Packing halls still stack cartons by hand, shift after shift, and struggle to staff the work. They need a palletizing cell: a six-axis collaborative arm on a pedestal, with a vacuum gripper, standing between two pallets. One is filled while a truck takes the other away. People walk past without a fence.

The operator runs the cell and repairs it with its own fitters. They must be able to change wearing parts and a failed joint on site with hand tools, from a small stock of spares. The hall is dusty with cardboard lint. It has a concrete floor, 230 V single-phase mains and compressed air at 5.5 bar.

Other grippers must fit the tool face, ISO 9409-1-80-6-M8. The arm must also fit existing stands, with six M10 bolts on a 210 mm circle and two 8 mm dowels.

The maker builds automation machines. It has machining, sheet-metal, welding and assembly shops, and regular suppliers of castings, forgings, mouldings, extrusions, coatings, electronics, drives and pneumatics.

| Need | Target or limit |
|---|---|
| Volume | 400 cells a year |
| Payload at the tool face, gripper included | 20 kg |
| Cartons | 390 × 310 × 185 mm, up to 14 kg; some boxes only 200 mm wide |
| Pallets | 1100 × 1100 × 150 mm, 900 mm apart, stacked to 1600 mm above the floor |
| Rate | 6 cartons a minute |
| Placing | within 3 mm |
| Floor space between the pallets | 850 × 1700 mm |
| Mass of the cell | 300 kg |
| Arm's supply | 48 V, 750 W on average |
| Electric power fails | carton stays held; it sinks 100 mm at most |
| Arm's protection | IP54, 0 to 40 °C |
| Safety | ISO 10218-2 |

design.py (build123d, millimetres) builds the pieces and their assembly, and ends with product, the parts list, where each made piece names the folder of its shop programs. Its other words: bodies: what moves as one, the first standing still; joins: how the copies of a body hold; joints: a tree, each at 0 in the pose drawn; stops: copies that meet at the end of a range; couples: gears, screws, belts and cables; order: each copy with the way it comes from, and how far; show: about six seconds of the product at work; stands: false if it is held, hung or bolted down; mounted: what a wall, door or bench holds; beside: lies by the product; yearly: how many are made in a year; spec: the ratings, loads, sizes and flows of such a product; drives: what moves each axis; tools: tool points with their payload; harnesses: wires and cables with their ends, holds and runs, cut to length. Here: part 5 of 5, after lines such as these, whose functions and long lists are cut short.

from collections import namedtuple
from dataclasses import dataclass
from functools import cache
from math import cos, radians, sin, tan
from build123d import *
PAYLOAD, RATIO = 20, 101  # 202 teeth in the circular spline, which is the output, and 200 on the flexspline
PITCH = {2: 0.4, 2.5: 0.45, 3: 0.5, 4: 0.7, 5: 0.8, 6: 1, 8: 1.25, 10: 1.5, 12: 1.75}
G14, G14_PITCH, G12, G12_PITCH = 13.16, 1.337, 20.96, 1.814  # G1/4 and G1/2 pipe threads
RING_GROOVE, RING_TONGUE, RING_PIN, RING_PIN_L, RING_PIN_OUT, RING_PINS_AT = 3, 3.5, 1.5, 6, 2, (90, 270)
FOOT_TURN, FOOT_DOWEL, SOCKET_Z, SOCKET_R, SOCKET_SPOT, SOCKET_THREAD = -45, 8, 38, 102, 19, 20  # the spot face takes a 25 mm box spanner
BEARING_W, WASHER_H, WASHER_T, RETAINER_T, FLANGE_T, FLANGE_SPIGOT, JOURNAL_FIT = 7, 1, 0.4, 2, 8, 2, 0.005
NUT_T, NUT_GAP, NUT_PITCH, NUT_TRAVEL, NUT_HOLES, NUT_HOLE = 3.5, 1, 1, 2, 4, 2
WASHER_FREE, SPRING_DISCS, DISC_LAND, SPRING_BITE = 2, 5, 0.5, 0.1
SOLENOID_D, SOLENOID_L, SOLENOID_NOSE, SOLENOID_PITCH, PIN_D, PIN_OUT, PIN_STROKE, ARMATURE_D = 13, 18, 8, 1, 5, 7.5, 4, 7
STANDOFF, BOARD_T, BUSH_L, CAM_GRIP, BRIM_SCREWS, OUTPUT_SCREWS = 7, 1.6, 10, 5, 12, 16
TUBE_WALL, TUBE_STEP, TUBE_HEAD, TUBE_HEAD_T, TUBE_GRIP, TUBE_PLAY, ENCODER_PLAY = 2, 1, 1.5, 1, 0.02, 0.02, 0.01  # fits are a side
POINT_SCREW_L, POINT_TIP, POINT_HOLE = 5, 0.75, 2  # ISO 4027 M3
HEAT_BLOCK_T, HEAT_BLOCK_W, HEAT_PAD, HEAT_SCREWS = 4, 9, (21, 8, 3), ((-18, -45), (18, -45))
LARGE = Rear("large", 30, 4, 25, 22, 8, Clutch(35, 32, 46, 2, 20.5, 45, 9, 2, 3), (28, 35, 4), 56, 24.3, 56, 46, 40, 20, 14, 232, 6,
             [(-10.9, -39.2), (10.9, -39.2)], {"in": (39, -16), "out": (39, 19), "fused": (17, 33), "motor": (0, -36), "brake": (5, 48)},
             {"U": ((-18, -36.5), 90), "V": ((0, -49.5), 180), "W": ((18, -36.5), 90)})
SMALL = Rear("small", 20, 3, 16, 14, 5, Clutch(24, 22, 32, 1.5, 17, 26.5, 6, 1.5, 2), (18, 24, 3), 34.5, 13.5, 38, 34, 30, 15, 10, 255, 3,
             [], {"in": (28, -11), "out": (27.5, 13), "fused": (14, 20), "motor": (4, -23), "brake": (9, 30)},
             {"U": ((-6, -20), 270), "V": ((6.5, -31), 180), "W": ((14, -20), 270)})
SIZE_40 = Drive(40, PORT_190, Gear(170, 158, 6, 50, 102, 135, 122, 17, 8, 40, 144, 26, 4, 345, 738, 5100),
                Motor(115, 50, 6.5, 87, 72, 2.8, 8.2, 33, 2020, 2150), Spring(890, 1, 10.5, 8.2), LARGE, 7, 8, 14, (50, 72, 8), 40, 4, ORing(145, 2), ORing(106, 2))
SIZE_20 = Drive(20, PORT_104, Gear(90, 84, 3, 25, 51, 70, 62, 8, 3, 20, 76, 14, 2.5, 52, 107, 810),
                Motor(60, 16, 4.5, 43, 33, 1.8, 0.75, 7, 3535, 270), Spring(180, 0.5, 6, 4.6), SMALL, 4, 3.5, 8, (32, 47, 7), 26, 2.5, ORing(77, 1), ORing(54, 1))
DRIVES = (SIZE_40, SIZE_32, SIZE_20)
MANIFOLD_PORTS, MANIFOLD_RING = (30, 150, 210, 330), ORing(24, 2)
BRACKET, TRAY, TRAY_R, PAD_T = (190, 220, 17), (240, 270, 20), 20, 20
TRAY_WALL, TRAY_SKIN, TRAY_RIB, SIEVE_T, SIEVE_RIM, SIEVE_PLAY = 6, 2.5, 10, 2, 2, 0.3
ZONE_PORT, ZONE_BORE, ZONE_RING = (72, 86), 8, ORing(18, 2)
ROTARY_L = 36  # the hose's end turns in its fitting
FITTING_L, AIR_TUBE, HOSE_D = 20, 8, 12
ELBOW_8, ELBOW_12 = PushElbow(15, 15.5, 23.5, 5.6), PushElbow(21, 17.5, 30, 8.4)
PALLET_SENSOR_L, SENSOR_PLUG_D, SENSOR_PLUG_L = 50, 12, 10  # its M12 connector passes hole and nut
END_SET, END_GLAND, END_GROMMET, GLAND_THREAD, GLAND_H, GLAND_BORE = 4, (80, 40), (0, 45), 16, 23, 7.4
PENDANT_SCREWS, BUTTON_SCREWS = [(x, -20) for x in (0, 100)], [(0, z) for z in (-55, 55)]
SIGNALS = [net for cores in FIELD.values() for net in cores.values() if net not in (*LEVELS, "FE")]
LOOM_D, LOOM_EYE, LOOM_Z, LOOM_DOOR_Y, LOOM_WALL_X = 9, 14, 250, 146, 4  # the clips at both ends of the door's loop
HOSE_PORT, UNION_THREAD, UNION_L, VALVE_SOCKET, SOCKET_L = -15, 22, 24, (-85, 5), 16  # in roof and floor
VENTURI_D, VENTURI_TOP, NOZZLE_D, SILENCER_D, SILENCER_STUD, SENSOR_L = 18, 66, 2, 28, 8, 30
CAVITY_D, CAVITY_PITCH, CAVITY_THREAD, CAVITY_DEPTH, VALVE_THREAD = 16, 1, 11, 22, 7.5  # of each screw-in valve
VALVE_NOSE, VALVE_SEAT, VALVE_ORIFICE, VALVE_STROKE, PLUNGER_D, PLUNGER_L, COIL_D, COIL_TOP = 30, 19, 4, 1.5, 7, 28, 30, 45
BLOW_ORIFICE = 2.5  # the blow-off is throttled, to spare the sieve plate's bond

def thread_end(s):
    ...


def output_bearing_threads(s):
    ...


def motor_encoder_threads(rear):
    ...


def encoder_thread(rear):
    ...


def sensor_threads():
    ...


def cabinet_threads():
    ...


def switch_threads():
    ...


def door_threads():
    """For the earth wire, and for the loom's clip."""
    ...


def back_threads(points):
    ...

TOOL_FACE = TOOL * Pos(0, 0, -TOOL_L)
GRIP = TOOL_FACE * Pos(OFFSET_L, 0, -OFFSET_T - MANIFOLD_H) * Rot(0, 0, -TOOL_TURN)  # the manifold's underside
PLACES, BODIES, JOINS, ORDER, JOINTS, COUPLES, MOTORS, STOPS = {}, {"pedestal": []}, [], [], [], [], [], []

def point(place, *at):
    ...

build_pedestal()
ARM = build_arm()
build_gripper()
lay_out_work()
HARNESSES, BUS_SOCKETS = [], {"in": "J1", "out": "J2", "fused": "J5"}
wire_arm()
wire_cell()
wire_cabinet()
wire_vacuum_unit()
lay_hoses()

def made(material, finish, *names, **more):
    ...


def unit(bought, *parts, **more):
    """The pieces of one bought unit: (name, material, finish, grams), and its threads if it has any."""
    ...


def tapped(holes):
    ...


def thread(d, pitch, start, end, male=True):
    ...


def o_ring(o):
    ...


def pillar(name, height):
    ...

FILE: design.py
def drive_pieces(s):
    n, g, m, c = s.size, s.gear, s.motor, s.rear.clutch
    return {**made("aluminium 6061-T6", "aluminium", f"Motor housing {n}", f"Rear flange {n}", f"Output flange {n}"),
            **made("alloy steel 42CrMo4", "bright steel", f"Rotor shaft {n}", threads=thread(c.step, NUT_PITCH, s.flange, thread_end(s))),
            **made("stainless steel 304", "stainless steel", f"Wire tube {n}"), **made("acetal (POM)", "light grey plastic", f"Sliding ring {n}"),
            f"Brim O ring {n}": o_ring(s.brim_ring), f"Spline O ring {n}": o_ring(s.spline_ring),
            **unit(f"stack of {SPRING_DISCS} disc springs, {s.spring.t} thick, for a {c.step} mm shaft, free height {s.spring.free}, {s.spring.newtons} N at {s.spring.height}",
                   (f"Brake spring {n}", "spring steel", "blackened steel", 0.0023 * SPRING_DISCS * c.face ** 2 * s.spring.t), flexible=True),
            **unit(f"strain wave reducer, high-torque hat set {n} with sealed crossed roller bearing and inner O rings, 100 to 1, {g.rated} N m, peak {g.peak} N m",
                   (f"Flexspline {n}", "alloy steel", "bright steel", 0.075 * g.grams), (f"Circular spline {n}", "ductile iron", "grey steel", 0.16 * g.grams),
                   (f"Wave generator {n}", "bearing steel", "bright steel", 0.145 * g.grams), (f"Output bearing outer ring {n}", "bearing steel", "grey steel", 0.3 * g.grams),
                   (f"Output bearing inner ring {n}", "bearing steel", "ground steel", 0.32 * g.grams, tapped(output_bearing_threads(s)))),
            **unit(f"frameless torque motor {m.d} x {m.stack}, bore {m.bore}, 48 V, {m.torque} N m at {m.amps} A, peak {2 * m.torque:.1f} N m, {m.rpm} rpm",
                   (f"Motor stator {n}", "laminated silicon steel", "steel", 0.48 * m.grams), (f"Motor windings {n}", "copper, potted", "copper", 0.26 * m.grams),
                   (f"Motor rotor {n}", "steel ring with neodymium magnets", "nickel", 0.26 * m.grams))}


def rear_pieces(rear, seal):
    size, j, c = rear.name, rear.journal, rear.clutch
    code = f"magnetic nonius encoder ring {rear.code}, axial, {'64 and 63' if rear is LARGE else '32 and 31'} pole pairs, on a steel hub"
    return {**made("spring steel", "blackened steel", f"Brake toothed ring {size}"), **made("steel C45", "blackened steel", f"Brake preload ring {size}"),
            **made("phenolic laminate", "brown plastic", f"Brake lining {size}"), **made("steel DC01", "zinc steel", f"Bearing retainer {size}", f"Tie bar {size}"),
            **made("FR4", "green", f"Drive board {size}"), **pillar(f"Pillar {size}", rear.pillar),
            **made("steel C45", "blackened steel", f"Brake nut {size}", threads=thread(c.step, NUT_PITCH, 0, NUT_T, False)),
            **unit(f"flanged edge bush for a {rear.tube - 2 * TUBE_WALL} mm bore", (f"Edge bush {size}", "acetal (POM)", "white plastic", 0.035 * rear.tube)),
            **unit(f"thin section bearing {j} x {j + 12} x {BEARING_W}, radial", (f"Bearing inner ring {size}", "bearing steel", "ground steel", 0.34 * j),
                   (f"Bearing outer ring {size}", "bearing steel", "ground steel", 0.5 * j)),
            **unit(f"wave spring washer for a {j + 12} mm bearing seat, {rear.waves} waves, free height {WASHER_FREE}, about 60 N at {WASHER_H}",
                   (f"Wave washer {size}", "spring steel", "blackened steel", 0.032 * j), flexible=True),
            **unit("rotary shaft seal {} x {} x {}, type A, nbr".format(*seal), (f"Shaft seal {size}", "rubber NBR", "black rubber", 0.55 * seal[0])),
            **unit("rotary shaft seal {} x {} x {}, type G, single lip without spring, nbr".format(*rear.nose_seal), (f"Nose seal {size}", "rubber NBR", "black rubber", 0.09 * rear.nose_seal[0])),
            **unit(f"wrapped composite bush {rear.tube} x {rear.bore} x {BUSH_L}", (f"Tube bush {size}", "steel, bronze and PTFE", "bronze", 0.3 * rear.tube)),
            **unit(f"{code}, bore {j}", (f"Motor encoder ring {size}", "steel with a ferrite layer", "black", 0.011 * rear.code ** 2, tapped(motor_encoder_threads(rear)))),
            **unit(f"{code}, bore {rear.tube - 2 * TUBE_STEP}", (f"Output encoder ring {size}", "steel with a ferrite layer", "black", 0.012 * rear.code ** 2, tapped([encoder_thread(rear)])))}


GREY, BLUE, BLACK = "#8b8887 paint", "#93bbdb plastic", "#1d1e21 paint"
PIECES = {
    **made("mild steel S235", BLACK, "Floor plate", "Base beam", "End plate", "Base rib", "Pallet guide", "Column seat", "Plinth", "Column foot", "Column", "Top plate", "Peg",
           "Post foot", "Post", "Lamp plate", "Pendant panel", "Scanner shelf"),
    **made("steel DC01", BLACK, "Side cover", "Side cover left", "Column cover"),
    **made("aluminium 6061-T6", "aluminium", "Foot", "Tool housing", "Tool flange", "Suction tray", "Centring boss", "Heat block", "Offset plate"),
    **made("aluminium 6061-T6", "#6f9fd0 anodised", "Manifold"), **made("aluminium 6061-T6", "black", "Tray bracket"),
    **made("steel DC01", "zinc steel", "Wire bracket"),
    **made("PC", "#35e0c8 plastic", "Light ring"),
    # The castings go out to be solution-treated and aged to T6 before they are milled
    **made("aluminium A356", GREY, "Base housing", "Shoulder housing", "Elbow housing", "Forearm elbow", "Wrist housing", "Hand housing"),
    **made("aluminium 6061-T6", "polished aluminium", *[f"{link} {piece}" for link in ("Upper arm", "Forearm") for piece in ("tube", "root flange", "end flange")]),
    **made("PC-ABS", BLUE, "Shoulder cap", "Elbow cap", "Forearm cap", "Wrist cap"),
    **made("PC-ABS", "#989594 plastic", "Base cap", "Hand cap"),
    **made("foam", "grey rubber", *[f"{name} gasket" for name in ("Base", "Shoulder", "Elbow", "Forearm", "Wrist", "Hand")]),  # soft closed-cell CR sponge, ASTM D1056 2C1
    **made("rubber NBR", "black rubber", *[name for name in PLACES if name.startswith("Seam band")]),
    **{name: piece for s in DRIVES for name, piece in drive_pieces(s).items()},
    **rear_pieces(LARGE, SIZE_40.seal), **rear_pieces(SMALL, SIZE_20.seal), **made("FR4", "green", "Tool board"),
    **made("aluminium 5052-H32", "aluminium", "Sieve plate"), **made("foam", "black rubber", "Foam pad"),  # closed-cell EPDM
    **made("steel DC01", BLACK, "Vacuum chassis", "Vacuum strap", "Vacuum cover"), **made("aluminium 6061-T6", "aluminium", "Ejector block"),
    **{name: {"bought": name} for name in PLACES if name.startswith("ISO")},
    "Dowel": {"bought": "ISO2338 8x20"},
    "O ring": o_ring(MANIFOLD_RING), "Zone O ring": o_ring(ZONE_RING),
    **unit(f"set screw with cone point ISO 4027 M3 x {POINT_SCREW_L}, socket 1.5", ("Encoder screw", "steel", "blackened steel", 0.2, thread(3, PITCH[3], 0, 1.2 - POINT_SCREW_L))),
    "Ring pin": {"bought": f"slotted spring pin ISO 8752 {RING_PIN} x {RING_PIN_L}, heavy duty, 1.58 kN", "material": "spring steel", "finish": "blackened steel"},
    **pillar("Standoff", STANDOFF),
    **unit("thermal gap pad {} x {} x {}, 5 W/m K, self-adhesive".format(*HEAT_PAD), ("Thermal pad", "silicone", "grey rubber", 1.5)),
    **unit("tubular pull solenoid 12 V, 2 W, 13 x 18, stroke 4, with return spring and hardened 5 mm pin",
           ("Brake solenoid", "zinc steel", "zinc steel", 15, thread(SOLENOID_NOSE, SOLENOID_PITCH, 0, -FLANGE_T)), ("Brake pin", "hardened steel", "steel", 5.5)),
    **unit("six-axis force and torque sensor 62 x 10, 3.3 V 0.1 W, SPI", ("Force sensor", "stainless steel", "stainless steel", 150, tapped(sensor_threads()))),
    **unit("LED strip 48 V 3 W, green, self-adhesive", ("LED strip", "silicone", "white plastic", 12), flexible=True),
    **unit("circular connector M23, 8 pins, panel, 60 V, 20 A", ("Arm socket", "brass", "nickel", 60, thread(SOCKET_THREAD, 1.5, 0, -14) + thread(23, 1, 6, 18))),
    **unit("angled cable plug M23, 8 pins, 60 V, 20 A", ("Arm plug", "brass", "nickel", 140, thread(23, 1, 6, 18, False))),
    **unit("circular connector M8 A, 8 pins, panel, front mount, 30 V, 1.5 A", ("Tool socket", "brass", "nickel", 6, thread(8, 1, 0, -9))),
    **unit("straight push-in connector G1/4 for 8 mm tube, blue, for vacuum", ("Push fitting", "brass", "#2f86d0 plastic", 16, thread(G14, G14_PITCH, 0, -7))),
    **unit("push-in elbow G1/4, 8 mm tube, 10 bar", ("Air node", "brass", "black plastic", 22, thread(G14, G14_PITCH, 0, -7))),
    **unit("push-in elbow G1/4, 12 mm tube, 10 bar", ("Hose elbow", "brass", "black plastic", 27, thread(G14, G14_PITCH, 0, -7))),
    **unit("rotary push-in connector G1/4 for 12 mm tube, on ball bearings, vacuum to 10 bar", ("Rotary fitting", "brass", "nickel", 48, thread(G14, G14_PITCH, 0, -7))),
    **unit("hook-and-loop band with hose tunnel, 80 wide", ("Upper sleeve", "fabric webbing", "black fabric", 60)),
    **unit("hook-and-loop band with hose tunnel, 95 wide", ("Forearm sleeve", "fabric webbing", "black fabric", 55)),
    **unit("wedge anchor bolt 1/2-13 with serrated flange nut", ("Anchor", "steel", "zinc steel", 50), hosted=True),  # they hold in the concrete floor
    **unit("long wedge anchor bolt 1/2-13 with serrated flange nut", ("Post anchor", "steel", "zinc steel", 56), hosted=True),
    **unit("open grommet for a 24 mm hole in 3 mm plate", ("Post grommet", "rubber", "black rubber", 1.5)),
    **unit("open grommet for a 24 mm hole in 5 mm plate", ("Beam grommet", "rubber", "black rubber", 1.8)),
    **unit("open grommet for a 24 mm hole in 4 mm plate", ("End grommet", "rubber", "black rubber", 1.6)),
    **unit("nylon cable gland M16 x 1.5 with dome nut, for 5 to 8 mm cable", ("Gland", "PA6", "black plastic", 7, thread(GLAND_THREAD, 1.5, 0, -10))),
    **unit("serrated lock washer DIN 6798 A for M5", ("Earth washer", "spring steel", "zinc steel", 0.3)),
    **unit("self-adhesive base for a cable tie, 19 x 19", ("Tie mount", "PA6", "white plastic", 1), ("Wall tie mount", "PA6", "white plastic", 1), ("Lead tie mount", "PA6", "white plastic", 1)),
    **unit("screw-on clip for 12 mm hose", ("Hose clip", "PA6", "black plastic", 4)),
    **unit(f"screw-on clip for {LOOM_D} mm cable", ("Loom clip", "PA6", "black plastic", 2.5)),
    **unit("photoelectric sensor M18 with M12 connector, 4 pins, 24 V 0.5 W", ("Pallet sensor", "brass", "nickel", 60, thread(18, 1, 0, -PALLET_SENSOR_L))),
    **unit("panel nut M18 x 1", ("Sensor nut", "brass", "nickel", 8, thread(18, 1, 0, 4, False))),
    **unit(f"venturi cartridge {VENTURI_D} x {VENTURI_TOP - SILENCER_STUD} with its O rings, {NOZZLE_D} mm nozzle, 85% vacuum, sucks 130 l/min at 5.5 bar", ("Venturi", "aluminium", "aluminium", 30)),
    **unit("porous exhaust silencer G1/2", ("Silencer", "HDPE", "black plastic", 14, thread(G12, G12_PITCH, 0, -SILENCER_STUD))),
    **unit(f"screw-in 2/2 solenoid valve M{CAVITY_D} x {CAVITY_PITCH}, normally closed, {BLOW_ORIFICE} mm, 8 bar, 24 V 6 W, with return spring, O rings, suppressor diode and leads",
           ("Solenoid valve", "brass", "black plastic", 150, thread(CAVITY_D, CAVITY_PITCH, 0, -VALVE_THREAD)), ("Valve plunger", "stainless steel", "stainless steel", 8)),
    **unit(f"screw-in 2/2 solenoid valve M{CAVITY_D} x {CAVITY_PITCH}, normally open, {VALVE_ORIFICE} mm, 8 bar, 24 V 6 W, continuous duty, with return spring, O rings, suppressor diode and leads",
           ("Vacuum solenoid valve", "brass", "black plastic", 145, thread(CAVITY_D, CAVITY_PITCH, 0, -VALVE_THREAD)), ("Vacuum plunger", "stainless steel", "stainless steel", 13)),
    **unit("pressure sensor G1/4, -1 to 1 bar, overload 10 bar, 24 V 0.3 W, 0 to 10 V out, with leads", ("Pressure sensor", "stainless steel", "stainless steel", 45, thread(G14, G14_PITCH, 0, -7))),
    **unit("straight push-in connector G1/4 for 8 mm tube, 10 bar", ("Inlet fitting", "brass", "nickel", 16, thread(G14, G14_PITCH, 0, -7))),
    **unit("blanking plug G1/4 with its seal, 10 bar", ("Blanking plug", "brass", "nickel", 20, thread(G14, G14_PITCH, 0, -7))),
    **unit(f"push-in bulkhead union M{UNION_THREAD} x 1.5 for 12 mm tube, 10 bar", ("Bulkhead union", "brass", "nickel", 60, thread(UNION_THREAD, 1.5, 0, 3 - UNION_L))),
    **unit(f"panel nut M{UNION_THREAD} x 1.5", ("Union nut", "brass", "nickel", 12, thread(UNION_THREAD, 1.5, 0, 6, False))),
    **unit("circular connector M12 A, 5 pins, panel, front mount, 60 V, 4 A, solder cups", ("Valve socket", "brass", "nickel", 20, thread(GLAND_THREAD, 1.5, 0, -10))),
    **unit(f"panel nut M{GLAND_THREAD} x 1.5", ("Socket nut", "brass", "nickel", 4, thread(GLAND_THREAD, 1.5, 0, 4, False))),
    **unit("air service unit G1/4: lock-out valve and filter regulator, 10 bar", ("Air set", "aluminium", "#e6e3d8 paint", 620, thread(36, 1.5, -70, -60, False)),
           ("Filter bowl", "PC", "#8d8f92 plastic", 70, thread(36, 1.5, -70, -62)), ("Valve knob", "PA6", "#c8202c plastic", 40)),
    **unit("coil of PU air tube 8 x 6, 12 m", ("Tube coil", "TPU", "#1f5aa8 plastic", 330)),
    **unit("steel enclosure 400 x 400 x 210 with door, lock, handle and cable glands", ("Cabinet", "steel", BLACK, 7200, tapped(cabinet_threads())),
           ("Cabinet door", "steel", BLACK, 2300, tapped(switch_threads() + door_threads())),
           ("Cabinet lock", "zinc", "chrome", 60), ("Cabinet handle", "PA6", "black plastic", 70)),
    **unit(f"fitted DIN rail with {len(SIGNALS)} three-level sensor terminals, their feed terminal and two plug-in bridges, partition, 2 through and 4 earth terminals, and a two-pole circuit breaker 230 V 10 A",
           ("Rail", "steel", "zinc steel", 125), ("Terminals", "PA6", "grey plastic", 380), ("Terminal bridge", "copper", "copper", 12), ("Breaker", "PA6", "white plastic", 230)),
    **unit("main switch 230 V 25 A, 2-pole, red and yellow", ("Main switch", "PA6", "#f0b51c plastic", 170), ("Main switch knob", "PA6", "#c8202c plastic", 25)),
    **unit("robot control box, 100 to 240 V in, 48 V 1500 W out, 2500 W at peak, with computer, safety board and braking resistor", ("Control box", "steel", "#6f7274 paint", 11730),
           ("Control box handle", "PA6", "black plastic", 70), ("Filter cover", "ABS", "black plastic", 100)),
    **unit("teach pendant, 12 inch touch screen, with bumper and emergency stop", ("Pendant", "PC-ABS", "#ee8f3c plastic", 1400),
           ("Pendant screen", "glass", "#cdd6e6 plastic", 380), ("Stop button", "PA6", "#c8202c plastic", 20), ("Power button", "PC", "#9fdc9a plastic", 1)),
    **unit("control station with three push buttons, 24 V", ("Button box", "PC", "#e4e2dc plastic", 260, tapped(back_threads(BUTTON_SCREWS))), ("Button", "PA6", "dark grey plastic", 25)),
    **unit("signal beacon, LED, 24 V 3 W, red", ("Lamp base", "PA6", "black plastic", 70, thread(12, 1.75, 0, -12)), ("Lamp lens", "PC", "#f5304e plastic", 80)),
    **unit("safety laser scanner, 24 V 4 W", ("Scanner", "aluminium", "#2b2624 paint", 670)),
    **unit("plastic pallet 1100 x 1100", ("Pallet", "HDPE", "black plastic", 15000), prop=True),
    **unit("filled carton 390 x 310 x 185", ("Held carton", "card", "#cfa56a paint", 8000), prop=True),
    **unit("filled and strapped carton 390 x 310 x 185", ("Carton", "card", "#cfa56a paint", 8000), ("Carton strap", "PP", "#e8c81e plastic", 14), prop=True),
}
PIECES["Pendant"]["threads"] = tapped(back_threads(PENDANT_SCREWS))
FLOOR_ANCHORS = [f"{name}-{k + 1}" for name in ("Anchor", "Post anchor") for k in range(len(PLACES[name]))]
AIR_IN, EXHAUST = point(PLACES["Inlet fitting"][0], 0, 0, FITTING_L - 2), point(PLACES["Silencer"][0], 0, 0, 10)
SUCTION = point(PLACES["Hose elbow"][0], ELBOW_12.reach - 2, 0, ELBOW_12.height)
FLOWS = [{"of": "air", "bar": 5.5, "in": AIR_IN, "out": EXHAUST, "open": {"vacuum valve": 0}, "shut": {"vacuum valve": -VALVE_STROKE}, "bore": NOZZLE_D},
         {"of": "air", "bar": 5.5, "in": AIR_IN, "out": SUCTION, "open": {"vacuum valve": -VALVE_STROKE, "blow-off valve": VALVE_STROKE},
          "shut": {"vacuum valve": -VALVE_STROKE, "blow-off valve": 0}, "bore": NOZZLE_D},
         # 0.8 bar under the room's air
         *[{"of": "air", "bar": 0.8, "in": point(PLACES["Rotary fitting"][0], 0, 0, ROTARY_L - 2), "out": point(p, 0, 0, FITTING_L - 2), "bore": 5} for p in PLACES["Push fitting"]]]

product = {
    "name": "Palletizing cobot cell",
    "yearly": 400,
    "pieces": PIECES,
    "bodies": BODIES,
    "joins": JOINS,
    "joints": JOINTS,
    "stops": STOPS,
    "couples": COUPLES,
    "drives": MOTORS,
    "tools": [{"on": "Tool flange-1", "at": point(TOOL_FACE), "payload_kg": PAYLOAD}],
    "order": ORDER,
    "harnesses": HARNESSES,
    "stands": False,
    "mounted": ["Floor plate-1", "Post foot-1", *FLOOR_ANCHORS],
    "beside": ["Pallet-1"],
    "show": [{"move": {"shoulder": 30, "elbow": -58, "wrist 1": -28}, "seconds": 0.8},
             {"move": {"shoulder": 62, "elbow": -68, "wrist 1": -6}, "seconds": 0.7},
             {"move": {"base": -100, "wrist 3": 90}, "seconds": 1.3},
             {"move": {"shoulder": 45, "elbow": -62, "wrist 1": -17, "wrist 2": 20}, "seconds": 0.8},
             {"move": {"shoulder": 62, "elbow": -68, "wrist 1": -6, "wrist 2": 0, "wrist 3": 180}, "seconds": 0.8},
             {"move": {"wrist 3": 360}, "seconds": 1.3},
             {"move": {"base": 0, "wrist 3": 0}, "seconds": 2.6},
             {"move": {"shoulder": 30, "elbow": -58, "wrist 1": -28}, "seconds": 0.7},
             {"move": {"shoulder": 0, "elbow": 0, "wrist 1": 0}, "seconds": 0.8}],
    "spec": {"grams": 250000, "volts": 48, "watts": 750, "mates": [["Tool flange-1", "PCD 80"], ["Foot-1", "PCD 210"]],
             "loads": [{"on": "Suction tray-1", "newtons": 1.5 * 9.81 * PAYLOAD, "way": [0, 0, -1], "at": point(GRIP, 0, 0, SIEVE_T - BRACKET[2] - TRAY[2])}],
             "flows": FLOWS},
}
